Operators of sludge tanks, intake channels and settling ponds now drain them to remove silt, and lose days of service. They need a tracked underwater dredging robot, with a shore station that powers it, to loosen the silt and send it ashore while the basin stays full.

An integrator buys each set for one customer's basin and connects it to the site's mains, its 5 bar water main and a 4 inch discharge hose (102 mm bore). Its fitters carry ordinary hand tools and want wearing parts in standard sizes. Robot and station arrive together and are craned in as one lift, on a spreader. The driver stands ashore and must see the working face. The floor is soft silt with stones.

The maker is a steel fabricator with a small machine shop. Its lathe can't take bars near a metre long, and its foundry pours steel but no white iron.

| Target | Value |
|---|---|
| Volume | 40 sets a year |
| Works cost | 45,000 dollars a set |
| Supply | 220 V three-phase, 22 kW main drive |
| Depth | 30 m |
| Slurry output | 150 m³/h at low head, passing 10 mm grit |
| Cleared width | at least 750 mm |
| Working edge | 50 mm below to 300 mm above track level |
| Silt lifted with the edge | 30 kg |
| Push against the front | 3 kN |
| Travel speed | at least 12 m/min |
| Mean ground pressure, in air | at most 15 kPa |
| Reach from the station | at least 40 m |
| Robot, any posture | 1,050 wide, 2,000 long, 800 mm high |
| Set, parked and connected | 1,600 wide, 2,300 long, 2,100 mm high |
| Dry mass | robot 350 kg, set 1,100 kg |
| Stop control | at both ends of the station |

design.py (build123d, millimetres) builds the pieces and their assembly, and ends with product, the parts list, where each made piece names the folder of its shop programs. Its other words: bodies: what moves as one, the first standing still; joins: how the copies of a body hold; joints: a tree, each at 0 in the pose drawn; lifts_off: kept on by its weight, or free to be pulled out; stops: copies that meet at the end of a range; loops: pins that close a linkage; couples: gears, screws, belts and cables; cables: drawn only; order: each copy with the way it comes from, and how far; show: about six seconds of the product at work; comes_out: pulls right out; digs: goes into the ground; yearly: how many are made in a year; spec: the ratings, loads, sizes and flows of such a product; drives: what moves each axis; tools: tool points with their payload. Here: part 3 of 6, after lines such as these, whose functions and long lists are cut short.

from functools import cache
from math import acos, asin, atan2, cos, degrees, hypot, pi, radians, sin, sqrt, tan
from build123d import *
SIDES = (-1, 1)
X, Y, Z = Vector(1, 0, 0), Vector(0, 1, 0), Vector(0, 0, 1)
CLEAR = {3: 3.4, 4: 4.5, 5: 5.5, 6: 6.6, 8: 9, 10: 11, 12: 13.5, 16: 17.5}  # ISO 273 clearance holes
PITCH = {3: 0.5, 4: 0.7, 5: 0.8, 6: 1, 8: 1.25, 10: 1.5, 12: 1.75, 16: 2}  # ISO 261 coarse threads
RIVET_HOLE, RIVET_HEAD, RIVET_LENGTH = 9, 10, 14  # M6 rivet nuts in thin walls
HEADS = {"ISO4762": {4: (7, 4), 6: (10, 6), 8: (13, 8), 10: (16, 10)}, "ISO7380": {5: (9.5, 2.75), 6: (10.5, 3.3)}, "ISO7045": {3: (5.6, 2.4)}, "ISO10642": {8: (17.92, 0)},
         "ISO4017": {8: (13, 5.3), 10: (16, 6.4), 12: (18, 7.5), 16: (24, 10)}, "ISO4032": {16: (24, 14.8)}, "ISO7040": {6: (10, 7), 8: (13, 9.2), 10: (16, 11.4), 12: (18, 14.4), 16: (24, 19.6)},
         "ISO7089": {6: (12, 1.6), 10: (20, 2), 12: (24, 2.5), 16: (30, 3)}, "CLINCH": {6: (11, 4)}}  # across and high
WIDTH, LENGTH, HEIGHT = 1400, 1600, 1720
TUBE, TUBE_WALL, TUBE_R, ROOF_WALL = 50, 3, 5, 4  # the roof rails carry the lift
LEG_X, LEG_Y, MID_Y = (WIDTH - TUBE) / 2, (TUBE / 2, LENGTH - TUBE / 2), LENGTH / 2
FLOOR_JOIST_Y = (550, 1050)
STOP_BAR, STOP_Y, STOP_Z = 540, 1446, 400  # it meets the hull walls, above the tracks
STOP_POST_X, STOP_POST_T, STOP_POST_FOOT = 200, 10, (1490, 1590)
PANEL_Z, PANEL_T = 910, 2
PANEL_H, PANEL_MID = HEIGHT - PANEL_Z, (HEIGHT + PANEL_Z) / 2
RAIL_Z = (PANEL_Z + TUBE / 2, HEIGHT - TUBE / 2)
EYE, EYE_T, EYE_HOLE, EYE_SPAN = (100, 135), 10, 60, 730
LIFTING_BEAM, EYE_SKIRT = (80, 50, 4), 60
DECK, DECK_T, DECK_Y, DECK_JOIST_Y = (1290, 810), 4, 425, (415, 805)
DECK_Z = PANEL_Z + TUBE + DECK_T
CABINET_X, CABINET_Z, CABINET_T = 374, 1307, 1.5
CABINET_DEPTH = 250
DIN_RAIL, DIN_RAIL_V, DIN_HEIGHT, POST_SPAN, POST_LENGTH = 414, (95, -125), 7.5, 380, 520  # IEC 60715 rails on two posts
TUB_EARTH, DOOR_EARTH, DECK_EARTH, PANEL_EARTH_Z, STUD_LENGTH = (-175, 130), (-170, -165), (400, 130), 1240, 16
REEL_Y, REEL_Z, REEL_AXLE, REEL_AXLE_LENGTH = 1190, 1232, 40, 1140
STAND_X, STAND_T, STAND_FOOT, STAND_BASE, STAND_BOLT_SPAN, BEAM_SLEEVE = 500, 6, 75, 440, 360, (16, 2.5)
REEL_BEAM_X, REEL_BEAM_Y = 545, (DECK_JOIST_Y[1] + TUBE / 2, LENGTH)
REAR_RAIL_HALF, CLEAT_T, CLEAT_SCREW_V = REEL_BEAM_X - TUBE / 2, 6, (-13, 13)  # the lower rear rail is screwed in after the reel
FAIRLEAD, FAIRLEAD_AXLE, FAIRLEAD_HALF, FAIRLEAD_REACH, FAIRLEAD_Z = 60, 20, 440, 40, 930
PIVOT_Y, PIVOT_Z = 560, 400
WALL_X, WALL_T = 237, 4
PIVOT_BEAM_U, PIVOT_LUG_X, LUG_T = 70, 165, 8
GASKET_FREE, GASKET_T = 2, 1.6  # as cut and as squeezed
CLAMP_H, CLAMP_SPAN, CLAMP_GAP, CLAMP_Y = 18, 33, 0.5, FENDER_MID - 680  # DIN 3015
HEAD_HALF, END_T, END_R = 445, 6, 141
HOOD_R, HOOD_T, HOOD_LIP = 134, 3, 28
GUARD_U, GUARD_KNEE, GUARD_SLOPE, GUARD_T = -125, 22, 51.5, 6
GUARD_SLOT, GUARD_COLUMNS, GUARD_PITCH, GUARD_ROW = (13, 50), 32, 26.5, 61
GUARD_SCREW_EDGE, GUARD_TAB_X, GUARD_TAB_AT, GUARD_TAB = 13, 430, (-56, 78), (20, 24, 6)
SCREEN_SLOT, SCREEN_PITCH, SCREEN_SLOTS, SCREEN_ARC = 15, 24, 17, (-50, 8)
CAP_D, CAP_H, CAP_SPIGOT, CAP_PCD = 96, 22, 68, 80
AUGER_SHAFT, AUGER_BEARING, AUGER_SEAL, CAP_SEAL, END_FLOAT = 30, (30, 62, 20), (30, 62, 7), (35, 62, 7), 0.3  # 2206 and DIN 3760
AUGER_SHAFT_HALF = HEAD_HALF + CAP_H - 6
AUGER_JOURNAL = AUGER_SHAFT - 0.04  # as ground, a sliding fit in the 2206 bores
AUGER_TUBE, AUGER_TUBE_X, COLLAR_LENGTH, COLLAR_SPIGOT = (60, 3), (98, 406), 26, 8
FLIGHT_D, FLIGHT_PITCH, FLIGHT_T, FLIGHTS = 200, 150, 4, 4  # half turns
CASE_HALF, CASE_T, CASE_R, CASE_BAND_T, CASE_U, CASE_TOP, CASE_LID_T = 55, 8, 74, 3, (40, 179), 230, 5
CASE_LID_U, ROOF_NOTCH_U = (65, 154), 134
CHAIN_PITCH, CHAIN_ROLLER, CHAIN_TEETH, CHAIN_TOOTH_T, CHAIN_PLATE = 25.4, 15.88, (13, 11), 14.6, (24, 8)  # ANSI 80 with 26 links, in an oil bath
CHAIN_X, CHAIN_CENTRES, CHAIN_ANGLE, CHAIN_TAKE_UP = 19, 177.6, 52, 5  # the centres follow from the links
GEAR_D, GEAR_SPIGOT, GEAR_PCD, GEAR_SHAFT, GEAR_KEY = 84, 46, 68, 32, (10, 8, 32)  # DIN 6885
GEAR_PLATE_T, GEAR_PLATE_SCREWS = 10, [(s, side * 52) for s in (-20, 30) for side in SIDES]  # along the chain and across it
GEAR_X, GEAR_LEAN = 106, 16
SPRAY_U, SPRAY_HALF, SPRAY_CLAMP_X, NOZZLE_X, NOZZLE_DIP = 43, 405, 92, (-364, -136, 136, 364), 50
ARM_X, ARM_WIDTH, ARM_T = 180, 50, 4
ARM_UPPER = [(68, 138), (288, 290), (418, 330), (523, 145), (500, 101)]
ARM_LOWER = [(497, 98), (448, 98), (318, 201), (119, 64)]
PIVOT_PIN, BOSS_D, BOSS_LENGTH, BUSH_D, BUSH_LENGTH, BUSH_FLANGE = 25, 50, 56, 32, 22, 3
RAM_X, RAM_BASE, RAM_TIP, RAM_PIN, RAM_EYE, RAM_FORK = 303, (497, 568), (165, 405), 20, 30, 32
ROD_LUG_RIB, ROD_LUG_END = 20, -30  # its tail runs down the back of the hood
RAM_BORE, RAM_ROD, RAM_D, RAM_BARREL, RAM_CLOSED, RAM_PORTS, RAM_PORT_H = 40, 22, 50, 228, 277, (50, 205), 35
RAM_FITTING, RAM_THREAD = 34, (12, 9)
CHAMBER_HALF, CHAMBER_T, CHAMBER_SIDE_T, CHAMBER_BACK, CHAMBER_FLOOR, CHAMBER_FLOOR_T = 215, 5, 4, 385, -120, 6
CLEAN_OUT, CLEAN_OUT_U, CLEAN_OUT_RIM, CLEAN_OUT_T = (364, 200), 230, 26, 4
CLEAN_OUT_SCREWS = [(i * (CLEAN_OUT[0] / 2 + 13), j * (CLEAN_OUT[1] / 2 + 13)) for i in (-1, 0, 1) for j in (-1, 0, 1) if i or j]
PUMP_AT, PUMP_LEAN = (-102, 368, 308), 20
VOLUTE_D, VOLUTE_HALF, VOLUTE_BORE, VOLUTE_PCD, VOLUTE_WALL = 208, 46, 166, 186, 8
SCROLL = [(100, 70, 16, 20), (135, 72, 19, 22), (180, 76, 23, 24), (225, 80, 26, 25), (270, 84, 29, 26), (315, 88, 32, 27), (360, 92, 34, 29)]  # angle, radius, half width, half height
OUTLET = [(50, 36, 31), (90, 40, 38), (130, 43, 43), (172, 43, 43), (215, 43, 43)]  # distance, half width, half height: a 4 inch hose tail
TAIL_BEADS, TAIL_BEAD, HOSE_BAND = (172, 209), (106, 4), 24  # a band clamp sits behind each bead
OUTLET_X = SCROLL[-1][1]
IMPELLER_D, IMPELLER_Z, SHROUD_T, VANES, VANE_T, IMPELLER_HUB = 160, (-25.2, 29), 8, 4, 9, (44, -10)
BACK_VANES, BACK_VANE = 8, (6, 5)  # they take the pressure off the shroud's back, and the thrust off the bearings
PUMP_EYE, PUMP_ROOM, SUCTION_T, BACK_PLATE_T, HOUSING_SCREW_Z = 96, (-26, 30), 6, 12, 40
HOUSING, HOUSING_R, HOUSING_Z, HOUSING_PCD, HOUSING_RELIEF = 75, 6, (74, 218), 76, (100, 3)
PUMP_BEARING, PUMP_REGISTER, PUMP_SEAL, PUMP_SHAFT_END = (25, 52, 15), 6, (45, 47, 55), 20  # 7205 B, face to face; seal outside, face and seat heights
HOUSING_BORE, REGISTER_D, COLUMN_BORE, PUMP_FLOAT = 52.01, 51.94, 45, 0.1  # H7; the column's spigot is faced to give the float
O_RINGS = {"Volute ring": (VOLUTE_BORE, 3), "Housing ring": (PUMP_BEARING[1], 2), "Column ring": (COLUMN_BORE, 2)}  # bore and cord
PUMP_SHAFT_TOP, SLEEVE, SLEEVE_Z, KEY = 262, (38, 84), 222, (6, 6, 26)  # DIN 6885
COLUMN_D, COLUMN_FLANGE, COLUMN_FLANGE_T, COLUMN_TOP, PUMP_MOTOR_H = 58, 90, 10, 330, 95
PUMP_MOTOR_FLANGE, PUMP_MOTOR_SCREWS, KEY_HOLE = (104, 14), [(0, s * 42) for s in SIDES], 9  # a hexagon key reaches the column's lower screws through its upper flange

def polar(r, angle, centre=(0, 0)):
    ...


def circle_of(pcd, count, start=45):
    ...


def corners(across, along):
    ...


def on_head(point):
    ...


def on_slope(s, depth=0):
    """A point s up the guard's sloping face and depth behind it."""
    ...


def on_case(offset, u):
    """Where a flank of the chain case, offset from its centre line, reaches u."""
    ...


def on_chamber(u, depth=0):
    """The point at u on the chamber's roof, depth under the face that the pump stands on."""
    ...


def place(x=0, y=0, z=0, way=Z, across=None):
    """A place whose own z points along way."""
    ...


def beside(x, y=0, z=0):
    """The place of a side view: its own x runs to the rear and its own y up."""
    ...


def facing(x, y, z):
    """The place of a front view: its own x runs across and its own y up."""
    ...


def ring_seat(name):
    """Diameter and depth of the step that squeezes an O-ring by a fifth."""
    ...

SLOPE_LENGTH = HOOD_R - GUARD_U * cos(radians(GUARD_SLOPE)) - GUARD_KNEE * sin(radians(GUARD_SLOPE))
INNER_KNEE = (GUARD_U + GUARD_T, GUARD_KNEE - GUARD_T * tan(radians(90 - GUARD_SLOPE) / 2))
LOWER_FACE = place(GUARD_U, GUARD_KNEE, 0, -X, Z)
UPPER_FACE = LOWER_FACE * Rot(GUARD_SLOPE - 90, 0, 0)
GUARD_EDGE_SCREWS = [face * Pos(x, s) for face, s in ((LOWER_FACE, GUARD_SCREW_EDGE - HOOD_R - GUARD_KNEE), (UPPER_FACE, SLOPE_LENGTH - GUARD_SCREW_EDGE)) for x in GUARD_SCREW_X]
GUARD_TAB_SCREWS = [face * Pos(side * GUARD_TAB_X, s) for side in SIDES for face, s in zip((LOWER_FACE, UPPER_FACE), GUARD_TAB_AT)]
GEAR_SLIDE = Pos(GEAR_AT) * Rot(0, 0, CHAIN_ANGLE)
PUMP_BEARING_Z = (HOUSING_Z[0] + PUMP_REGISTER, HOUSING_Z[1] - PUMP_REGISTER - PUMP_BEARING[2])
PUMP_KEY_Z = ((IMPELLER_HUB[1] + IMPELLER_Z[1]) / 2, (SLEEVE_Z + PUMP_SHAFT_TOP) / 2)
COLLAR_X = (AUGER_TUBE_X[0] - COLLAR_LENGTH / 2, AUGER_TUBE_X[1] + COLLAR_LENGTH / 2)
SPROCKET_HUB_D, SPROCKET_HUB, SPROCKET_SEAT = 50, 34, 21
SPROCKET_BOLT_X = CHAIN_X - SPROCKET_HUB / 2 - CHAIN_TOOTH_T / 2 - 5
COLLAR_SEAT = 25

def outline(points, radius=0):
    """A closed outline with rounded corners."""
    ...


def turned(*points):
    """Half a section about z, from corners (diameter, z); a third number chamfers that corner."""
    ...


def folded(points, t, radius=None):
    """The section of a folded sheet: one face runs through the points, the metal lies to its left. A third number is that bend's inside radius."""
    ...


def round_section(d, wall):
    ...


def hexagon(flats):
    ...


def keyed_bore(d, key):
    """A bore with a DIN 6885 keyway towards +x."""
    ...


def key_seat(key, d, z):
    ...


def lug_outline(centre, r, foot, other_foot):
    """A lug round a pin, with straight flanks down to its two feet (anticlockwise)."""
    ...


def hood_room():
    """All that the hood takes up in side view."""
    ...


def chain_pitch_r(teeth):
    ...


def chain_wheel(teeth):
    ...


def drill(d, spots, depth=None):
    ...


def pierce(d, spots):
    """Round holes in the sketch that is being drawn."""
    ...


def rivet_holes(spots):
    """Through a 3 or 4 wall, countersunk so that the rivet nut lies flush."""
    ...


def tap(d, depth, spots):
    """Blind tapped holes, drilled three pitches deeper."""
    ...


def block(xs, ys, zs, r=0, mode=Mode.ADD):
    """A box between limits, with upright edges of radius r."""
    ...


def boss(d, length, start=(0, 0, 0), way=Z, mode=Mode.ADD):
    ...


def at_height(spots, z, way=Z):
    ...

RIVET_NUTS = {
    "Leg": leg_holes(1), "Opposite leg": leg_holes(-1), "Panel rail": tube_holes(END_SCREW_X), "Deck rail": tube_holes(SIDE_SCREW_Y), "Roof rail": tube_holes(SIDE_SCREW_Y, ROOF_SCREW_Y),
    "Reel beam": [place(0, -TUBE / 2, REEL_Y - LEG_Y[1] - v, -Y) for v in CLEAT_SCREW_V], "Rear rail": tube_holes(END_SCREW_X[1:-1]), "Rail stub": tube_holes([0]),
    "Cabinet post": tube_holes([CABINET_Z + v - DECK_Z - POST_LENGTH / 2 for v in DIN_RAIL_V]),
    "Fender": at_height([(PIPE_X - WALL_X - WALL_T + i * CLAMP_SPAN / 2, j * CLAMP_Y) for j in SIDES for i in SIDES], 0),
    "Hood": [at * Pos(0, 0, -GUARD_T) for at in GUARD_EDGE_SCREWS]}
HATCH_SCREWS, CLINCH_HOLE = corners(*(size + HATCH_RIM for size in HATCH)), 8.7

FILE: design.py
# Head

def make_hood():
    top = polar(HOOD_R / cos(radians((90 + GUARD_SLOPE) / 2)), (GUARD_SLOPE - 90) / 2)
    face = [(INNER_KNEE[0], HOOD_LIP - HOOD_R), (INNER_KNEE[0], -HOOD_R), (*top, HOOD_R - HOOD_T), on_slope(SLOPE_LENGTH, GUARD_T), on_slope(SLOPE_LENGTH - HOOD_LIP, GUARD_T)]
    gap, case_front = CASE_HALF + 0.15, polar(CASE_R + 1.6, GUARD_SLOPE + 90)
    case_rear = CHAIN_ANGLE - degrees(atan2(CASE_R + 0.5, sqrt((HOOD_R - HOOD_T) ** 2 - CASE_R ** 2)))
    with BuildPart() as part:
        extrude(folded(face, HOOD_T), HEAD_HALF - END_T, both=True)
        slot = Solid.extrude(outline([(0, 0), *[polar(2 * HOOD_R, a) for a in SCREEN_ARC]]).face(), Z * SCREEN_SLOT)
        with Locations(*[(0, 0, SCREEN_PITCH * (k - (SCREEN_SLOTS - 1) / 2) - SCREEN_SLOT / 2) for k in range(SCREEN_SLOTS)]):
            add(slot, mode=Mode.SUBTRACT)
        extrude(outline([(0, 0), polar(2 * HOOD_R, case_rear), polar(2 * HOOD_R, GUARD_SLOPE, case_front), case_front]), gap, both=True, mode=Mode.SUBTRACT)
        rivet_holes(RIVET_NUTS["Hood"])
    return part.part


def make_end_plate():
    with BuildPart() as part:
        with BuildSketch() as sketch:
            add(outline([(INNER_KNEE[0], -HOOD_R), (0, -HOOD_R), polar(HOOD_R, GUARD_SLOPE), on_slope(SLOPE_LENGTH, GUARD_T), INNER_KNEE]))
            fillet(sketch.vertices().sort_by_distance((*INNER_KNEE, 0))[0], 2 * GUARD_T)
            with BuildSketch(mode=Mode.PRIVATE) as back:
                Circle(END_R)
                add(outline([(-50, -2 * END_R), (2 * END_R, -2 * END_R), (2 * END_R, 2 * END_R), (30, 2 * END_R), (30, 100), (-50, 0)]), mode=Mode.INTERSECT)
            add(back.sketch)
            pierce(CAP_SPIGOT + 0.4, [(0, 0)])
            pierce(6, circle_of(CAP_PCD, 4))
        extrude(amount=END_T)
    return part.part


def make_guard():
    w, h = GUARD_SLOT
    rows = [LOWER_FACE * Pos(0, -(k + 0.6) * GUARD_ROW) for k in range(2)] + [UPPER_FACE * Pos(0, (k + 0.55) * GUARD_ROW - 3.5 * k) for k in range(3)]
    with BuildPart() as part:
        extrude(folded([on_slope(SLOPE_LENGTH), (GUARD_U, GUARD_KNEE), (GUARD_U, -HOOD_R)], GUARD_T), HEAD_HALF, both=True)
        with Locations(*[row * Pos(GUARD_PITCH * (k - (GUARD_COLUMNS - 1) / 2), 0) for row in rows for k in range(GUARD_COLUMNS)]):
            block((-w / 2, w / 2), (-h / 2, h / 2), (-2 * GUARD_T, GUARD_T), mode=Mode.SUBTRACT)
        drill(CLEAR[6], GUARD_EDGE_SCREWS + GUARD_TAB_SCREWS, 2 * GUARD_T)
    return part.part


def make_guard_tab():
    reach = HEAD_HALF - END_T - GUARD_TAB_X
    with BuildPart() as part:
        with BuildSketch() as sketch:
            with Locations((reach, 0)):
                Rectangle(*GUARD_TAB[:2], align=(Align.MAX, Align.CENTER))
            fillet(sketch.vertices().group_by(Axis.X)[0], 8)
            pierce(6, [(0, 0)])
        extrude(amount=GUARD_TAB[2])
    return part.part


def make_rod_lug():
    pin = on_head(RAM_TIP)
    with BuildPart() as part:
        with BuildSketch():
            Circle(HOOD_R + ROD_LUG_RIB)
            add(outline([(0, 0), *[polar(2 * HOOD_R, a) for a in (ROD_LUG_END, 15, 60)]]), mode=Mode.INTERSECT)
            add(lug_outline(pin, 22, polar(HOOD_R - 20, 80), polar(HOOD_R - 20, 20)))
            add(hood_room(), mode=Mode.SUBTRACT)
            pierce(RAM_PIN, [pin])
        extrude(amount=LUG_T)
    return part.part


ARM_PIVOT = on_head((PIVOT_Y, PIVOT_Z))


def make_arm_cheek():
    root = [polar(HOOD_R - 20, 27), polar(HOOD_R - 20, 67)]
    with BuildPart() as part:
        with BuildSketch():
            add(outline([*ARM_UPPER[:-1], (ARM_UPPER[-1][0] - 1.5, ARM_LOWER[0][1]), *ARM_LOWER[1:], *root], 2 * ARM_T))
            add(hood_room(), mode=Mode.SUBTRACT)
            pierce(BOSS_D + 0.4, [ARM_PIVOT])
        extrude(amount=ARM_T)
    return part.part


def arm_strap(points):
    with BuildPart() as part:
        extrude(folded(points[::-1], ARM_T), ARM_WIDTH / 2 - ARM_T, both=True)
    return part.part


def make_arm_upper_strap():
    return arm_strap(ARM_UPPER)


def make_arm_lower_strap():
    return arm_strap([(ARM_LOWER[0][0] - 3, ARM_LOWER[0][1]), *ARM_LOWER[1:]])


def make_arm_boss(bore=BUSH_D):
    """Both are bored in line after the head is welded."""
    end = BOSS_LENGTH / 2
    with BuildPart() as part:
        revolve(turned((bore, -end), (BOSS_D, -end, 0.5), (BOSS_D, end, 0.5), (bore, end)), Axis.Z)
    return part.part


def make_arm_bush():
    bore, seat = PIVOT_PIN + 0.08, BUSH_D + 0.09  # the press closes the bore again
    with BuildPart() as part:
        revolve(turned((bore, -BUSH_LENGTH, 0.5), (seat, -BUSH_LENGTH, 0.8), (seat, 0), (44, 0), (44, BUSH_FLANGE, 0.3), (bore, BUSH_FLANGE, 0.5)), Axis.Z)
    return part.part


PIVOT_GRIP, RAM_GRIP = WALL_X + WALL_T - PIVOT_LUG_X, RAM_FORK + 2 * LUG_T
PIN_THREAD = {PIVOT_PIN: (16, 26), RAM_PIN: (12, 20)}


def shoulder_pin(d, grip):
    """A headed pin whose nut draws a washer up on a shoulder."""
    thread, length = PIN_THREAD[d]
    shank, core, collar, relief = d - 0.06, thread - 1.3 * PITCH[thread], -grip - 2, 3
    with BuildPart() as part:
        revolve(turned((0, 6), (d + 10, 6, 1), (d + 10, 0), (shank, 0), (shank, -grip, 1), (thread, -grip), (thread, collar), (core, collar), (core, collar - relief), (thread, collar - relief),
                       (thread, -grip - length, 1.2), (0, -grip - length)), Axis.Z)
        block((-d, d), (d / 2 + 1, d), (0, 6), mode=Mode.SUBTRACT)
        block((-d, d), (-d, -d / 2 - 1), (0, 6), mode=Mode.SUBTRACT)
    return part.part


def make_pivot_pin():
    return shoulder_pin(PIVOT_PIN, PIVOT_GRIP)


def make_cylinder_pin():
    return shoulder_pin(RAM_PIN, RAM_GRIP)


RAM_PORT_FACES = [place(u, -RAM_PORT_H, 0, -Y) for u in RAM_PORTS]


def make_cylinder_barrel():
    with BuildPart() as part:
        boss(36, RAM_EYE, (0, 0, -RAM_EYE / 2))
        block((0, 32), (-14, 14), (-RAM_EYE / 2, RAM_EYE / 2))
        boss(RAM_D, RAM_BARREL - 30, (30, 0, 0), X)
        for u in RAM_PORTS:
            boss(18, RAM_PORT_H, (u, 0, 0), -Y)
        boss(RAM_BORE, RAM_BARREL - 60, (38, 0, 0), X, Mode.SUBTRACT)
        boss(RAM_ROD + 0.1, 40, (RAM_BARREL - 40, 0, 0), X, Mode.SUBTRACT)
        drill(RAM_PIN, [(0, 0)])
        drill(RAM_THREAD[0], RAM_PORT_FACES, RAM_THREAD[1] + 2)
    return part.part


def make_cylinder_fitting():
    """A nut and the ferrule that is crimped on the hose."""
    d, length = RAM_THREAD
    with BuildPart() as part:
        revolve(turned((0, -length), (d, -length), (d, 11), (16, 11, 1), (16, RAM_FITTING, 1), (0, RAM_FITTING)), Axis.Z)
        extrude(hexagon(17), 8)
    return part.part


def make_cylinder_rod():
    with BuildPart() as part:
        boss(36, RAM_EYE, (0, 0, -RAM_EYE / 2))
        boss(RAM_ROD, RAM_CLOSED - 40, way=-X)
        boss(RAM_BORE - 0.1, 22, (40 - RAM_CLOSED, 0, 0), X)
        drill(RAM_PIN, [(0, 0)])
    return part.part


# Auger and its drive; the round pieces lie along z

SEAL_GAP, CAP_COUNTERBORE = 1, 8


def make_bearing_cap():
    d, floor = AUGER_BEARING[1], AUGER_SHAFT_HALF - HEAD_HALF
    mouth = floor - AUGER_BEARING[2] - SEAL_GAP - CAP_SEAL[2]
    with BuildPart() as part:
        revolve(turned((0, CAP_H), (CAP_D, CAP_H, 2), (CAP_D, 0), (CAP_SPIGOT, 0), (CAP_SPIGOT, mouth, 0.8), (d, mouth, 0.5), (d, floor), (d - 8, floor), (d - 8, floor + 1), (0, floor + 1)), Axis.Z)
        with Locations(*at_height(circle_of(CAP_PCD, 4), CAP_H)):
            CounterBoreHole(CLEAR[6] / 2, 5.5, CAP_COUNTERBORE)
        drill(8, circle_of(CAP_PCD, 2, 0))  # jacking threads, whose screws push on the end plate
    return part.part


CARRIER_T = 10


def make_bearing_carrier():
    d = AUGER_BEARING[1]
    floor = CARRIER_T - AUGER_SEAL[2] - SEAL_GAP - AUGER_BEARING[2]
    with BuildPart() as part:
        revolve(turned((d, CARRIER_T, 0.5), (CAP_D, CARRIER_T, 1), (CAP_D, 0), (CAP_SPIGOT, 0), (CAP_SPIGOT, floor - 2, 0.8), (d - 8, floor - 2), (d - 8, floor), (d, floor)), Axis.Z)
        drill(CLEAR[6], circle_of(CAP_PCD, 4))
    return part.part


CROSS_HOLE, CROSS_SINK, SHAFT_LEAD_IN = 10.2, 13, 2
SHAFT_HOLES = [Pos(0, 0, SPROCKET_BOLT_X)] + [Pos(0, 0, s * COLLAR_X[0]) * Rot(0, 0, 90) for s in SIDES]
SHAFT_HOLE_MOUTHS = [at * place(s * AUGER_JOURNAL / 2, 0, 0, X * s) for at in SHAFT_HOLES for s in SIDES]


def make_auger_shaft():
    """Its ends and the mouths of its cross holes are chamfered, since they pass the seals' lips."""
    end = AUGER_SHAFT_HALF
    with BuildPart() as part:
        revolve(turned((0, -end), (AUGER_JOURNAL, -end, SHAFT_LEAD_IN), (AUGER_JOURNAL, end, SHAFT_LEAD_IN), (0, end)), Axis.Z)
        with Locations(*SHAFT_HOLE_MOUTHS):
            CounterSinkHole(CROSS_HOLE / 2, CROSS_SINK / 2, AUGER_JOURNAL / 2, 90)
        tap(16, 24, [place(0, 0, s * end, Z * s) for s in SIDES])  # for the puller
    return part.part


END_BEARING_X, THRUST_SLEEVE_X = AUGER_SHAFT_HALF - AUGER_BEARING[2], AUGER_TUBE_X[1] + COLLAR_LENGTH


def make_thrust_sleeve():
    """Locates the auger between its end bearings, and carries the seal's lip. It is faced to length for the welded hood."""
    bore, length = AUGER_JOURNAL + 0.04, END_BEARING_X - THRUST_SLEEVE_X - END_FLOAT
    with BuildPart() as part:
        revolve(turned((bore, 0), (CAP_SEAL[0], 0, 0.3), (CAP_SEAL[0], length, 0.8), (bore, length)), Axis.Z)
    return part.part


def cross_bolt_hole(z, seat):
    """Spot face and clearance hole on the +x side, M10 on the other."""
    boss(17, 20, (seat, 0, z), X, Mode.SUBTRACT)
    boss(CROSS_HOLE, 40, (0, 0, z), X, Mode.SUBTRACT)
    boss(10, 40, (0, 0, z), -X, Mode.SUBTRACT)


def make_auger_collar(driven=True):
    d, bore, end = AUGER_TUBE[0], AUGER_SHAFT + 0.25, COLLAR_LENGTH / 2
    spigot = d - 2 * AUGER_TUBE[1] - 0.4
    with BuildPart() as part:
        revolve(turned((bore, -end, 1), (d, -end, 1), (d, end), (spigot, end), (spigot, end + COLLAR_SPIGOT, 1), (bore, end + COLLAR_SPIGOT, 1)), Axis.Z)
        if driven:
            cross_bolt_hole(0, COLLAR_SEAT)
    return part.part


def make_auger_end_collar():
    """It only centres the tube, so each half of the auger has one cross hole to line up."""
    return make_auger_collar(driven=False)


def make_auger_tube():
    with BuildPart() as part:
        extrude(round_section(*AUGER_TUBE), (AUGER_TUBE_X[1] - AUGER_TUBE_X[0]) / 2, both=True)
    return part.part


def flight_face(inner, outer, turn, left):
    """The middle surface of a flight, over turn degrees about +x."""
    rise = FLIGHT_PITCH * turn / 360
    rims = [Edge.make_helix(FLIGHT_PITCH, rise, r, center=(0, 0, -rise / 2), lefthand=left).rotate(Axis.Z, turn / 2 if left else -turn / 2) for r in (inner, outer)]
    return Face.make_surface_from_curves(*rims)


def ring_sector(inside, outside, turn):
    half = FLIGHT_PITCH / 2
    return Solid.revolve(turned((inside, -half), (outside, -half), (outside, half), (inside, half)).face(), turn, Axis.Z).rotate(Axis.Z, -turn / 2)


FLIGHT_TURN = 179


def make_right_hand_flight(left=False):
    with BuildPart() as part:
        thicken(flight_face(AUGER_TUBE[0] / 2 - 3, FLIGHT_D / 2 + 3, FLIGHT_TURN + 20, left), FLIGHT_T / 2, both=True)
        add(ring_sector(AUGER_TUBE[0] + 0.3, FLIGHT_D, FLIGHT_TURN), mode=Mode.INTERSECT)
    return part.part


def make_left_hand_flight():
    return make_right_hand_flight(left=True)


CASE_EDGE = [(CASE_U[0], CASE_TOP), on_case(CASE_R, CASE_U[0]), polar(CASE_R * sqrt(2), CHAIN_ANGLE + 135), polar(CASE_R * sqrt(2), CHAIN_ANGLE - 135), on_case(-CASE_R, CASE_U[1]), (CASE_U[1], CASE_TOP)]


def case_side(driven):
    with BuildPart() as part:
        with BuildSketch():
            add(outline([*CASE_EDGE[:2], polar(CASE_R, CHAIN_ANGLE + 90), polar(CASE_R, CHAIN_ANGLE - 90), *CASE_EDGE[4:]]))
            Circle(CASE_R)
            pierce(CAP_SPIGOT + 0.4, [(0, 0)])
            pierce(6, circle_of(CAP_PCD, 4))
            if driven:
                with Locations(GEAR_SLIDE):
                    pierce(GEAR_SPIGOT + 4, [(0, 0)])
                    pierce(10, GEAR_PLATE_SCREWS)
        extrude(amount=CASE_T)
        tap(4, 8, [place(u, CASE_TOP, CASE_T / 2, Y) for u in CASE_LID_U])
    return part.part


def make_case_side():
    return case_side(False)


def make_case_drive_side():
    return case_side(True)


GEAR_SCREWS = circle_of(GEAR_PCD, 4)

def make_gearbox_plate():
    """It slides in its slots to tension the chain, and is screwed down from outside."""
    with BuildPart() as part:
        with BuildSketch():
            add(outline([(-GEAR_D / 2, -67), (47, -67), (47, 67), (-GEAR_D / 2, 67)], 12))
            pierce(GEAR_SPIGOT + 0.3, [(0, 0)])
            with Locations(*[(s - CHAIN_TAKE_UP / 2, t) for s, t in GEAR_PLATE_SCREWS]):
                SlotCenterToCenter(CHAIN_TAKE_UP, CLEAR[10], mode=Mode.SUBTRACT)
        extrude(amount=GEAR_PLATE_T)
        with Locations(*at_height(GEAR_SCREWS, 0, -Z)):
            CounterSinkHole(CLEAR[8] / 2, HEADS["ISO10642"][8][0] / 2, GEAR_PLATE_T + 1, 90)
    return part.part


def make_case_band():
    rolled = CASE_R - CASE_BAND_T
    with BuildPart() as part:
        extrude(folded([*CASE_EDGE[:2], *[(*p, rolled) for p in CASE_EDGE[2:4]], *CASE_EDGE[4:]], CASE_BAND_T), CASE_HALF - CASE_T, both=True)
    return part.part


CASE_LID_SCREWS = [(s * (CASE_HALF - CASE_T / 2), u) for s in SIDES for u in CASE_LID_U]
SPRAY_HOLES = [(i * SPRAY_CLAMP_X, SPRAY_U + j * CLAMP_SPAN / 2) for i in SIDES for j in SIDES]


def make_case_gasket():
    with BuildPart() as part:
        with BuildSketch():
            with Locations((0, sum(CASE_U) / 2)):
                RectangleRounded(2 * CASE_HALF + 6, CASE_U[1] - CASE_U[0] + 4, 3)
                RectangleRounded(2 * CASE_HALF - 2 * CASE_T - 6, CASE_U[1] - CASE_U[0] - 12, 3, mode=Mode.SUBTRACT)
            pierce(CLEAR[4], CASE_LID_SCREWS)
        extrude(amount=GASKET_FREE)
    return part.part


def make_case_lid():
    """Its two wings carry the spray bar."""
    wing = [(CASE_HALF + 6, CASE_U[1] + 2), (CASE_HALF + 6, SPRAY_U + 27), (SPRAY_CLAMP_X + 17, SPRAY_U + 27), (SPRAY_CLAMP_X + 17, SPRAY_U - 27), (SPRAY_CLAMP_X - 17, SPRAY_U - 27), (CASE_HALF, CASE_U[0] - 2)]
    with BuildPart() as part:
        with BuildSketch():
            add(outline(wing + [(-x, u) for x, u in wing[::-1]], 4))
            pierce(CLEAR[4], CASE_LID_SCREWS)
            pierce(CLEAR[6], SPRAY_HOLES)
        extrude(amount=CASE_LID_T)
    return part.part


def make_auger_sprocket():
    t = CHAIN_TOOTH_T / 2
    with BuildPart() as part:
        extrude(chain_wheel(CHAIN_TEETH[0]), t, both=True)
        boss(SPROCKET_HUB_D, SPROCKET_HUB, (0, 0, -t), -Z)
        drill(AUGER_SHAFT + 0.1, [(0, 0)])
        cross_bolt_hole(SPROCKET_BOLT_X - CHAIN_X, SPROCKET_SEAT)
    return part.part


PINION_HUB_D, PINION_HUB = 52, 20


def make_drive_sprocket():
    t = CHAIN_TOOTH_T / 2
    with BuildPart() as part:
        extrude(chain_wheel(CHAIN_TEETH[1]), t, both=True)
        boss(PINION_HUB_D, PINION_HUB, (0, 0, t))
        extrude(keyed_bore(GEAR_SHAFT, GEAR_KEY), 40, both=True, mode=Mode.SUBTRACT)
        boss(6, 30, (0, 0, t + 11), Y, Mode.SUBTRACT)
    return part.part


def make_chain():
    """The plates are drawn as two bands, and the rollers only in the free spans"""
    (big, small), (height, t) = (chain_pitch_r(n) for n in CHAIN_TEETH), CHAIN_PLATE
    lean, inner = degrees(acos((big - small) / CHAIN_CENTRES)), CHAIN_TOOTH_T / 2 + 0.1
    spans = [(Vector(polar(big, s * lean)), Vector(polar(small, s * lean, (CHAIN_CENTRES, 0)))) for s in SIDES]
    with BuildPart() as part:
        with BuildSketch(Plane.XY.offset(inner), Plane.XY.offset(-inner - t)):
            for grow, mode in ((height / 2, Mode.ADD), (-height / 2, Mode.SUBTRACT)):
                with BuildLine():
                    wrap = CenterArc((0, 0), big + grow, lean, 360 - 2 * lean)
                    other = CenterArc((CHAIN_CENTRES, 0), small + grow, -lean, 2 * lean)
                    Line(wrap @ 1, other @ 0)
                    Line(other @ 1, wrap @ 0)
                make_face(mode=mode)
        extrude(amount=t)
        for a, b in spans:
            for k in range(2, 6):
                boss(CHAIN_ROLLER, 2 * inner, a + (b - a).normalized() * k * CHAIN_PITCH - Z * inner)
    return part.part


# The auger's gearmotor: z is the output's axis and y the motor's

GEAR_FACE = CASE_HALF + GEAR_PLATE_T
GEAR_MOTOR_Z, GEAR_LENGTH, GEAR_NECK, GEAR_PORT_U = GEAR_X - GEAR_FACE, 70, (40, 66), (-17, 17)
GEAR_MOTOR_SECTIONS, GEAR_MOTOR_SQUARE = ((92, 148), (151, 180), (183, 203)), 68
GEAR_THREADS = circle_of(GEAR_PCD, 4, 45 + CHAIN_ANGLE + GEAR_LEAN)
GEAR_PORT, FITTING_LENGTH, FITTING_THREAD = (141, GEAR_MOTOR_Z + 52), 94, (14, 14)


def make_auger_gearbox():
    with BuildPart() as part:
        revolve(turned((0, GEAR_LENGTH), (GEAR_D, GEAR_LENGTH, 6), (GEAR_D, 0), (GEAR_SPIGOT, 0), (GEAR_SPIGOT, -8), (0, -8)), Axis.Z)
        block((-30, 30), (0, GEAR_NECK[0]), (GEAR_MOTOR_Z - 27, GEAR_MOTOR_Z + 22))
        boss(GEAR_SHAFT + 0.1, GEAR_LENGTH, (0, 0, -8), mode=Mode.SUBTRACT)
        boss(48.2, 16.2, (0, 0, 29.9), mode=Mode.SUBTRACT)
        boss(56, 10, (0, GEAR_NECK[0], GEAR_MOTOR_Z), Y, Mode.SUBTRACT)
        drill(8, GEAR_THREADS, 14)
    return part.part


def make_auger_motor_neck():
    with BuildPart() as part:
        boss(56, GEAR_NECK[1] - GEAR_NECK[0], (0, GEAR_NECK[0], GEAR_MOTOR_Z), Y)
    return part.part


def make_auger_motor():
    """A round bearing housing, then port block, gear set and end cover, held by four tie bolts."""
    low, top, half = GEAR_NECK[1], GEAR_MOTOR_SECTIONS[-1][1], GEAR_MOTOR_SQUARE / 2
    with BuildPart() as part:
        with Locations(place(0, 0, GEAR_MOTOR_Z, Y, X)):
            boss(64, top - low, (0, 0, low))
            for section in GEAR_MOTOR_SECTIONS:
                block((-half, half), (-half, half), section, 16)
            for spot in corners(40, 40):
                boss(12, 5, (*spot, top))
        block((-30, 30), (GEAR_PORT[0] - 46, GEAR_PORT[0] - 14), (GEAR_MOTOR_Z, GEAR_MOTOR_Z + 40))
        for u in GEAR_PORT_U:
            boss(FITTING_THREAD[0], FITTING_THREAD[1] + 2, (u, GEAR_PORT[0] - 30, GEAR_PORT[1] - 12), -Z, Mode.SUBTRACT)
    return part.part


def make_auger_motor_fitting():
    with BuildPart() as part:
        boss(20, 22, (0, 0, -12))
        boss(*FITTING_THREAD, (0, 0, -12), -Z)
        boss(18, 60, way=Y)
        boss(21, FITTING_LENGTH - 60, (0, 60, 0), Y)
    return part.part


def make_gearbox_shaft():
    tip = CHAIN_X - CHAIN_TOOTH_T / 2 - GEAR_FACE
    with BuildPart() as part:
        boss(GEAR_SHAFT, GEAR_LENGTH - 9 - tip, (0, 0, tip))
        boss(48, 16, (0, 0, 30))
        extrude(key_seat(GEAR_KEY, GEAR_SHAFT, tip + GEAR_KEY[2] / 2 + 1), GEAR_KEY[1])
    return part.part


# Collecting chamber

ROOF_FRONT = max(u for u in range(HOOD_R) if hypot(*on_chamber(u, CHAMBER_T)) < HOOD_R + 0.5) + 3
FLOOR_TOP = CHAMBER_FLOOR + CHAMBER_FLOOR_T
PUMP_SEAT = place(*polar(-VOLUTE_HALF - SUCTION_T, 90 - PUMP_LEAN, on_head(PUMP_AT[1:])), PUMP_AT[0], (*polar(1, 90 - PUMP_LEAN), 0), Z)


def make_chamber_roof():
    with BuildPart() as part:
        extrude(folded([(CHAMBER_BACK, FLOOR_TOP), on_chamber(CHAMBER_BACK), on_chamber(ROOF_FRONT)], CHAMBER_T), CHAMBER_HALF, both=True)
        with Locations(Pos(on_chamber(ROOF_NOTCH_U)) * Rot(0, 0, -PUMP_LEAN)):
            block((-20, 0), (-2 * CHAMBER_T, 1), (-CASE_HALF - 0.5, CASE_HALF + 0.5), mode=Mode.SUBTRACT)  # for the chain case
        drill(PUMP_EYE, [PUMP_SEAT], 2 * CHAMBER_T)
        drill(CLEAR[8], [PUMP_SEAT * Pos(p) for p in circle_of(VOLUTE_PCD, 4)], 2 * CHAMBER_T)
    return part.part


def make_chamber_side():
    back = CHAMBER_BACK - CHAMBER_T
    with BuildPart() as part:
        with BuildSketch() as sketch:
            add(outline([(0, FLOOR_TOP), (back, FLOOR_TOP), on_chamber(back, CHAMBER_T), on_chamber(100, CHAMBER_T)]))
            fillet(sketch.vertices().group_by(Axis.X)[-1].sort_by(Axis.Y)[-1], CHAMBER_T + 2)
            add(hood_room(), mode=Mode.SUBTRACT)
            add(outline([(0, FLOOR_TOP), (85, FLOOR_TOP), (85, 0)]), mode=Mode.SUBTRACT)
        extrude(amount=CHAMBER_SIDE_T)
    return part.part


def make_chamber_floor():
    front = sqrt(HOOD_R ** 2 - FLOOR_TOP ** 2) + 0.2 - CLEAN_OUT_U
    with BuildPart() as part:
        with BuildSketch():
            add(outline([(s * CHAMBER_HALF, u) for s, u in ((-1, front), (1, front), (1, CHAMBER_BACK - CLEAN_OUT_U), (-1, CHAMBER_BACK - CLEAN_OUT_U))]))
            RectangleRounded(*CLEAN_OUT, 10, mode=Mode.SUBTRACT)
            pierce(6, CLEAN_OUT_SCREWS)
        extrude(amount=CHAMBER_FLOOR_T)
    return part.part


def make_clean_out_lid():
    with BuildPart() as part:
        with BuildSketch():
            RectangleRounded(*(size + 2 * CLEAN_OUT_RIM for size in CLEAN_OUT), 12)
            pierce(CLEAR[6], CLEAN_OUT_SCREWS)
        extrude(amount=CLEAN_OUT_T)
    return part.part


# Slurry pump

@cache
def scroll(wall):
    """The spiral passage and the outlet, grown by wall."""
    sections = [(Plane(polar(r, a), x_dir=(*polar(1, a), 0), z_dir=(*polar(1, a + 90), 0)), w, h) for a, r, w, h in SCROLL]
    sections += [(Plane((OUTLET_X, y, 0), x_dir=X, z_dir=Y), w, h) for y, w, h in OUTLET]
    rings = []
    for plane, w, h in sections:
        quarter = [(w + wall, 0), (w + wall, 0.55 * (h + wall)), (0.55 * (w + wall), h + wall), (0, h + wall)]
        rings.append(Wire([Edge.make_bezier(*[plane.from_local_coords((i * u, j * v)) for u, v in quarter]) for i, j in ((1, 1), (-1, 1), (-1, -1), (1, -1))]))
    return Solid.make_loft(rings)


VOLUTE_DRAFT = 2


def volute_body(half):
    """A drum with draft from its middle, blended into the spiral."""
    top = VOLUTE_D + 4 - 2 * half * tan(radians(VOLUTE_DRAFT))
    with BuildPart() as part:
        revolve(turned((0, -half), (top, -half), (VOLUTE_D + 4, 0), (top, half), (0, half)), Axis.Z)
        add(scroll(VOLUTE_WALL))
        fillet(part.faces().filter_by(GeomType.CONE).edges().filter_by(GeomType.BSPLINE), 3)
        with Locations(*[place(OUTLET_X, y, 0, Y, X) for y in TAIL_BEADS]):
            Torus(TAIL_BEAD[0] / 2 - TAIL_BEAD[1], TAIL_BEAD[1])
    return part.part


def make_volute():
    with BuildPart() as part:
        add(volute_body(VOLUTE_HALF))
        add(scroll(0), mode=Mode.SUBTRACT)
        Hole(VOLUTE_BORE / 2, VOLUTE_D)
        for side in SIDES:
            boss(*ring_seat("Volute ring"), Z * side * VOLUTE_HALF, -Z * side, Mode.SUBTRACT)
        tap(8, 11, [spot for side in SIDES for spot in at_height(circle_of(VOLUTE_PCD, 4), side * VOLUTE_HALF, Z * side)])
    return part.part


def make_suction_plate():
    low, spigot = -VOLUTE_HALF - SUCTION_T, VOLUTE_BORE - 0.2
    with BuildPart() as part:
        revolve(turned((PUMP_EYE, low), (VOLUTE_D - 4, low, 0.5), (VOLUTE_D - 4, -VOLUTE_HALF), (spigot, -VOLUTE_HALF), (spigot, PUMP_ROOM[0], 1), (PUMP_EYE, PUMP_ROOM[0], 5)), Axis.Z)
        drill(CLEAR[8], circle_of(VOLUTE_PCD, 4))
    return part.part


def make_back_plate(seat=PUMP_SEAL[0]):
    """The seat of the face seal is ground after hardening."""
    top, flange, spigot, register = HOUSING_Z[0], VOLUTE_HALF + BACK_PLATE_T, VOLUTE_BORE - 0.2, REGISTER_D
    with BuildPart() as part:
        revolve(turned((seat, PUMP_ROOM[1], 1 + (PUMP_SEAL[0] - seat) / 2), (spigot, PUMP_ROOM[1], 1), (spigot, VOLUTE_HALF), (VOLUTE_D - 4, VOLUTE_HALF), (VOLUTE_D - 4, flange, 1), (104, flange), (104, top, 1),
                       (register, top), (register, top + PUMP_REGISTER, 0.5), (44, top + PUMP_REGISTER), (44, top - 2), (30, top - 2), (30, PUMP_SEAL[2]), (seat, PUMP_SEAL[2])), Axis.Z)
        drill(CLEAR[8], circle_of(VOLUTE_PCD, 4))
        with Locations(*at_height(circle_of(HOUSING_PCD, 4), PUMP_ROOM[1], -Z)):
            CounterBoreHole(CLEAR[6] / 2, 5.5, HOUSING_SCREW_Z - PUMP_ROOM[1])
    return part.part


def vane(width, z):
    """A backward-curved vane's section."""
    with BuildSketch(Plane.XY.offset(z)) as sketch:
        SlotArc(Edge.make_three_point_arc(polar(36, 0), polar(56, -42), polar(IMPELLER_D / 2 - 7, -78)), width)
    return sketch.sketch


def back_vane(width, z):
    with BuildSketch(Plane.XY.offset(z)) as sketch:
        with Locations((52, 0)):
            SlotCenterToCenter(42, width)
    return sketch.sketch


def impeller_blank(stock):
    """Shroud, hub and vanes with their draft, and stock on the faces that are machined."""
    (tip, top), (hub, nose), (rib, rise) = IMPELLER_Z, IMPELLER_HUB, BACK_VANE
    back, under, draft = top - rise, top - rise - SHROUD_T, tan(radians(2))
    with BuildPart() as part:
        revolve(turned((0, nose - stock), (hub - 2 * stock * draft, nose - stock), (hub + 2 * (under - nose) * draft, under, 4), (IMPELLER_D, under), (IMPELLER_D + 2 * SHROUD_T * draft, back),
                       (hub + 2 * rise * draft, back, 2), (hub - 2 * stock * draft, top + stock), (0, top + stock)), Axis.Z)
        with PolarLocations(0, VANES):
            add(Solid.make_loft([vane(VANE_T - 2 * stock * draft, tip - stock).wire(), vane(VANE_T + 2 * (under - tip) * draft, under).wire()], ruled=True))
        with PolarLocations(0, BACK_VANES):
            add(Solid.make_loft([back_vane(rib + 2 * rise * draft, back).wire(), back_vane(rib - 2 * stock * draft, top + stock).wire()], ruled=True))
        for z in (under, back):
            fillet([edge for edge in part.edges().filter_by_position(Axis.Z, z - 0.01, z + 0.01) if not edge.is_closed], 2)
    return part.part


def make_impeller():
    with BuildPart() as part:
        add(impeller_blank(0))
        extrude(keyed_bore(PUMP_SHAFT_END, KEY), 40, both=True, mode=Mode.SUBTRACT)
    return part.part


def make_pump_shaft():
    d, end, low = PUMP_BEARING[0], PUMP_SHAFT_END, IMPELLER_HUB[1] + 1
    lower, upper = PUMP_BEARING_Z[0] + PUMP_BEARING[2], PUMP_BEARING_Z[1]
    with BuildPart() as part:
        revolve(turned((0, low), (end - 0.02, low, 0.8), (end - 0.02, IMPELLER_Z[1]), (d, IMPELLER_Z[1], 0.8), (d, lower), (30, lower), (30, upper), (d, upper), (d, SLEEVE_Z, 0.8),
                       (end - 0.02, SLEEVE_Z), (end - 0.02, PUMP_SHAFT_TOP, 0.8), (0, PUMP_SHAFT_TOP)), Axis.Z)
        for z in PUMP_KEY_Z:
            extrude(key_seat(KEY, end, z), KEY[1], mode=Mode.SUBTRACT)
        tap(8, 20, [place(0, 0, low, -Z)])
    return part.part


def make_impeller_washer():
    with BuildPart() as part:
        extrude(round_section(32, (32 - CLEAR[8]) / 2), 4)
    return part.part


OIL_PLUG_Z = 170


def make_bearing_housing():
    """Its four sides are relieved between the end flanges."""
    (low, high), (length, depth) = HOUSING_Z, HOUSING_RELIEF
    with BuildPart() as part:
        block((-HOUSING / 2, HOUSING / 2), (-HOUSING / 2, HOUSING / 2), HOUSING_Z, HOUSING_R)
        with PolarLocations(HOUSING / 2, 4):
            block((-depth, 0), (-HOUSING / 2, HOUSING / 2), ((low + high - length) / 2, (low + high + length) / 2), mode=Mode.SUBTRACT)
        boss(HOUSING_BORE, high, mode=Mode.SUBTRACT)
        for z, way in ((low, Z), (high, -Z)):
            boss(*ring_seat("Housing ring"), Z * z, way, Mode.SUBTRACT)
        tap(6, 15, at_height(circle_of(HOUSING_PCD, 4), high) + at_height(circle_of(HOUSING_PCD, 4), low, -Z))
        boss(10, HOUSING, (0, 0, OIL_PLUG_Z), Y, Mode.SUBTRACT)
    return part.part


def make_motor_column():
    low, top, t, (seat, step), (flange, flange_t) = HOUSING_Z[1], COLUMN_TOP, COLUMN_FLANGE_T, ring_seat("Column ring"), PUMP_MOTOR_FLANGE
    end = low - PUMP_REGISTER + PUMP_FLOAT
    with BuildPart() as part:
        revolve(turned((COLUMN_BORE, end), (REGISTER_D, end, 0.5), (REGISTER_D, low), (COLUMN_FLANGE, low, 0.5), (COLUMN_FLANGE, low + t), (COLUMN_D, low + t),
                       (COLUMN_D, top - flange_t), (flange, top - flange_t), (flange, top, 0.5), (seat, top), (seat, top - step), (COLUMN_BORE, top - step)), Axis.Z)
        drill(CLEAR[6], at_height(circle_of(HOUSING_PCD, 4), low), t + 1)
        drill(KEY_HOLE, at_height(circle_of(HOUSING_PCD, 4), top), flange_t + 1)
        drill(8, at_height(PUMP_MOTOR_SCREWS, top), flange_t + 1)
    return part.part


SLEEVE_SCREW_Z = 20


def make_coupling_sleeve():
    with BuildPart() as part:
        revolve(turned((0, 0), (SLEEVE[0], 0, 1), (SLEEVE[0], SLEEVE[1], 1), (0, SLEEVE[1])), Axis.Z)
        extrude(keyed_bore(PUMP_SHAFT_END, KEY), SLEEVE[1], mode=Mode.SUBTRACT)
        boss(6, 30, (0, 0, SLEEVE_SCREW_Z), Y, Mode.SUBTRACT)
    return part.part


PUMP_ELBOWS, ELBOW_DROP = {"pump feed": (70, 20, 68, 24), "pump return": (70, -20, 68, 24), "pump drain": (96, 0, 87, 14)}, 38  # corner and diameter


def make_pump_motor():
    """Its elbows lead the hoses down, away from the camera."""
    flange, t = PUMP_MOTOR_FLANGE
    with BuildPart() as part:
        with BuildSketch():
            SlotOverall(flange, 70, rotation=90)
            pierce(CLEAR[8], PUMP_MOTOR_SCREWS)
        extrude(amount=t)
        boss(COLUMN_BORE - 0.1, 4, way=-Z)
        boss(66, 30)
        block((-42, 42), (-34, 34), (28, PUMP_MOTOR_H), 14)
        for x, y, z, d in PUMP_ELBOWS.values():
            boss(d, x + d / 2 + 1, (0, y, z), X)
            boss(d - 2, ELBOW_DROP, (x, y, z), -Z)
        boss(PUMP_SHAFT_END + 0.1, 84, (0, 0, -4), mode=Mode.SUBTRACT)
        boss(50.2, 30.2, (0, 0, 39.9), mode=Mode.SUBTRACT)
    return part.part


def make_pump_motor_shaft():
    tip = PUMP_SHAFT_TOP + 3 - COLUMN_TOP
    with BuildPart() as part:
        boss(PUMP_SHAFT_END, 78 - tip, (0, 0, tip))
        boss(50, 30, (0, 0, 40))
        extrude(key_seat(KEY, PUMP_SHAFT_END, tip + 20), KEY[1])
    return part.part


def make_seal_seat():
    with BuildPart() as part:
        revolve(turned((27, PUMP_SEAL[1]), (PUMP_SEAL[0], PUMP_SEAL[1]), (PUMP_SEAL[0], PUMP_SEAL[2], 1), (27, PUMP_SEAL[2])), Axis.Z)
    return part.part


def make_seal_head():
    with BuildPart() as part:
        low, face = IMPELLER_Z[1], PUMP_SEAL[1]
        revolve(turned((PUMP_BEARING[0], low), (41, low), (41, face - 4), (35, face - 4), (35, face), (PUMP_BEARING[0], face)), Axis.Z)
    return part.part


# Standard parts

def make_inner_ring(size):
    bore, outside, width = size
    with BuildPart() as part:
        rim = bore + 0.32 * (outside - bore)
        revolve(turned((bore, 0, 0.6), (rim, 0), (rim, width), (bore, width, 0.6)), Axis.Z)
    return part.part


def make_outer_ring(size):
    bore, outside, width = size
    with BuildPart() as part:
        rim = bore + 0.32 * (outside - bore) + 0.1
        revolve(turned((rim, 0), (outside, 0, 0.6), (outside, width, 0.6), (rim, width)), Axis.Z)
    return part.part


def make_lip_seal(size):
    """Two sprung lips back to back: one keeps the water out, the other the grease or oil in."""
    bore, outside, width = size
    half = [(outside, 0), (outside - 4, 0), (outside - 4, width / 2 - 0.7), (bore + 5, width / 2 - 0.7), (bore + 5, 0.5), (bore, 0.5), (bore, 1.5), (bore + 2, width / 2 - 0.7)]
    with BuildPart() as part:
        revolve(turned(*half, *[(d, width - z) for d, z in half[::-1]]), Axis.Z)
    return part.part


def make_o_ring(name):
    bore, cord = O_RINGS[name]
    with BuildPart() as part:
        Torus((bore + cord) / 2, cord / 2)
    return part.part


def make_earth_stud():
    with BuildPart() as part:
        revolve(turned((0, 0), (6, 0), (6, STUD_LENGTH, 0.6), (0, STUD_LENGTH)), Axis.Z)
    return part.part


LUG_REACH, LUG_PALM, LUG_BARREL = Vector(20, 0, 4.2), 1.2, 8.2  # DIN 46234, 6-16


def make_earth_lug():
    with BuildPart() as part:
        extrude(round_section(11, 2.25), LUG_PALM)
        block((4, 12), (-3, 3), (0, LUG_PALM))
        boss(LUG_BARREL, 10, LUG_REACH, -X)
    return part.part


def make_rivet_nut():
    """Drawn without the bulge that setting raises behind the wall"""
    sink = (RIVET_HEAD - RIVET_HOLE) / 2
    with BuildPart() as part:
        revolve(turned((7, 0), (RIVET_HEAD, 0), (RIVET_HOLE, -sink), (RIVET_HOLE, -RIVET_LENGTH), (6, -RIVET_LENGTH), (6, -5), (7, -5)), Axis.Z)
    return part.part


def make_lock_washer():
    with BuildPart() as part:
        extrude(round_section(13.5, 2.4), 2.5)
    return part.part


def make_key(size):
    with BuildPart() as part:
        with BuildSketch():
            SlotOverall(size[2], size[0])
        extrude(amount=size[1])
    return part.part


@cache
def make_fastener(name):
    """A screw, nut or washer by its standard's name."""
    kind, size = name.split()
    d, *length = (int(n) for n in size[1:].split("x"))
    across, high = HEADS[kind][d] if kind in HEADS else (0, 0)
    with BuildPart() as part:
        if length:
            revolve(turned((0, 0), (d, 0), (d, -length[0], d / 12), (0, -length[0])), Axis.Z)
        if kind in ("ISO4017", "ISO4032", "ISO7040"):
            extrude(hexagon(across), high)
        elif kind in ("ISO7380", "ISO7045"):
            revolve(turned((0, 0), (across, 0), (across, 0.2 * high), (0.8 * across, 0.65 * high), (0.55 * across, high), (0, high)), Axis.Z)
        elif kind == "ISO10642":
            revolve(turned((0, 0), (across, 0), (0, -across / 2)), Axis.Z)
        elif across:
            boss(across, high)
        if kind == "CLINCH":
            boss(CLINCH_HOLE, 0.9, way=-Z)
        if not length:
            Hole((d * 1.06 if kind == "ISO7089" else d) / 2)
        elif kind not in ("ISO4017", "ROD"):
            extrude(Plane.XY.offset(high) * hexagon(d * (0.8 if kind == "ISO4762" else 0.5)), -0.4 * d, mode=Mode.SUBTRACT)
    return part.part


# Where each copy stands, what it is made of, and which body carries it

LIME, YELLOW, GREY, FLOOR_GREY, WHITE, BLACK = "#62d61e paint", "#f4b000 paint", "#555a66 paint", "#8d939e paint", "#dadde4 paint", "#26272b paint"
BLUE, ORANGE, DARK_BLUE, IRON_GREY, BRIGHT, ZINC = "#1f8fd8 paint", "#d98a14 paint", "#27364f paint", "#5a5658 paint", "stainless steel", "zinc steel"
STEEL, SHEET, STAINLESS, WEAR, C45 = "mild steel S235", "steel DC01", "stainless steel 304", "wear steel 450 HB", "steel C45"
S355, IRON, BRONZE, ALUMINIUM, NBR = "structural steel S355", "cast iron", "phosphor bronze", "aluminium 6061-T6", "rubber NBR"
HARD_STAINLESS, ALLOY = "stainless steel 420", "alloy steel 42CrMo4"
PIECES, PLACES, BODIES = {}, {}, {"station": []}


def copies(name, *numbers):
    return [f"{name}-{k}" for k in numbers or range(1, len(PLACES[name]) + 1)]


def enter(name, entry, body, places):
    """body is one name, or a list of names that share the copies out in equal runs."""
    PIECES[name], PLACES[name] = entry, places
    bodies = [body] if isinstance(body, str) else body
    for k, copy in enumerate(copies(name)):
        BODIES.setdefault(bodies[k * len(bodies) // len(places)], []).append(copy)


def made(name, material, finish, body, places):
    enter(name, {"folder": name.lower().replace(" ", "_").replace("-", "_"), "material": material, "finish": finish}, body, places)


def bought(name, what, material, finish, grams, body, places, threads=()):
    enter(name, {"bought": what, "material": material, "finish": finish, "grams": grams, **({"threads": list(threads)} if threads else {})}, body, places)


def standard(name, what, body, places, finish=BRIGHT):
    enter(name, {"bought": what, "finish": finish}, body, places)


def thread(d, start, way, length, pitch=None, male=False):
    return {"male": male, "d": d, "pitch": pitch or PITCH[d], "from": list(Vector(start)), "to": list(Vector(start) + way * length)}


def on(frames, spots, z=0, way=Z):
    """The places of a hole pattern on each of some frames."""
    return [frame * spot for frame in frames for spot in at_height(spots, z, way)]


def pair(x, t, y, z):
    """Side views of a plate of thickness t whose inner face is x from the middle."""
    return [beside(-x - t, y, z), beside(x, y, z)]


def outwards(x, y, z):
    return [place(s * x, y, z, X * s, Y) for s in SIDES]


FLIP, TURN = Rot(180, 0, 0), Rot(0, 0, 180)

# Station frame and panels
across = lambda y, z, s=1: place(0, y, z, -X * s, -Y * s)
lengthwise = lambda s, x, y, z: place(s * x, y, z, -Y * s, X * s)
made("Leg", STEEL, GREY, "station", [Pos(LEG_X, LEG_Y[0]), Pos(-LEG_X, LEG_Y[1]) * TURN])
made("Opposite leg", STEEL, GREY, "station", [Pos(-LEG_X, LEG_Y[0]), Pos(LEG_X, LEG_Y[1]) * TURN])
made("Cross rail", STEEL, GREY, "station", [across(y, TUBE / 2) for y in LEG_Y + FLOOR_JOIST_Y] + [across(y, RAIL_Z[0]) for y in DECK_JOIST_Y])
made("Panel rail", STEEL, GREY, "station", [across(LEG_Y[0], z) for z in RAIL_Z] + [across(LEG_Y[1], RAIL_Z[1], -1)])
made("Side rail", STEEL, GREY, "station", [lengthwise(s, LEG_X, MID_Y, TUBE / 2) for s in SIDES])
made("Deck rail", STEEL, GREY, "station", [lengthwise(s, LEG_X, MID_Y, RAIL_Z[0]) for s in SIDES])
made("Roof rail", S355, GREY, "station", [lengthwise(s, LEG_X, MID_Y, RAIL_Z[1]) for s in SIDES])
made("Seam post", STEEL, GREY, "station", [Pos(s * LEG_X, MID_Y, PANEL_MID) for s in SIDES])
made("Floor plate", STEEL, FLOOR_GREY, "station", [Pos(0, MID_Y, TUBE)])
made("Stop bar", STEEL, GREY, "station", [across(STOP_Y, STOP_Z)])
made("Stop post", STEEL, GREY, "station", pair(STOP_POST_X, STOP_POST_T, STOP_Y, STOP_Z))
made("Deck plate", STEEL, GREY, "station", [Pos(0, DECK_Y, DECK_Z - DECK_T)])
made("Reel beam", STEEL, GREY, "station", [lengthwise(1, s * REEL_BEAM_X, REEL_Y, RAIL_Z[0]) for s in SIDES])
made("Rail stub", STEEL, GREY, "station", [Pos(s * (LEG_X + REEL_BEAM_X) / 2, 0) * across(LEG_Y[1], RAIL_Z[0], -1) for s in SIDES])
made("Rear rail", STEEL, GREY, "station", [across(LEG_Y[1], RAIL_Z[0], -1)])
made("Rail cleat", STEEL, GREY, "station", [place(s * REEL_BEAM_X, LEG_Y[1], PANEL_Z, -Z, X * s) for s in SIDES])
standard("Cleat screw", "ISO4762 M6x20", "station", on(PLACES["Rail cleat"], [(0, v) for v in CLEAT_SCREW_V], CLEAT_T), ZINC)
STAND_BOLTS = [(i * REEL_BEAM_X, REEL_Y + j * STAND_BOLT_SPAN / 2) for i in SIDES for j in SIDES]
made("Beam sleeve", STEEL, GREY, "station", at_height(STAND_BOLTS, PANEL_Z))
FAIRLEADS = [beside(0, REEL_BEAM_Y[0] + FAIRLEAD_REACH, FAIRLEAD_Z) * Rot(0, 0, -90), beside(0, LEG_Y[1], PANEL_Z - FAIRLEAD_REACH) * TURN]
made("Fairlead lug", STEEL, GREY, "station", [at * Pos(0, 0, z) for at in FAIRLEADS for z in (-FAIRLEAD_HALF - LUG_T, FAIRLEAD_HALF)])
made("Cabinet post", STEEL, GREY, "station", [place(CABINET_X + s * POST_SPAN / 2, CABINET_DEPTH + TUBE / 2, DECK_Z + POST_LENGTH / 2, Z, -Y) for s in SIDES])
made("Lifting beam", S355, GREY, "station", [place(0, MID_Y + s * EYE_SPAN / 2, HEIGHT - LIFTING_BEAM[0] / 2, X, Z) for s in SIDES])
made("Lifting eye", STEEL, FLOOR_GREY, "station", [beside(-EYE_T / 2, MID_Y + s * EYE_SPAN / 2, HEIGHT) for s in SIDES])
made("Front panel", SHEET, YELLOW, "station", [facing(0, 0, PANEL_MID)])
made("Rear panel", SHEET, YELLOW, "station", [place(0, LENGTH, PANEL_MID, Y, -X)])
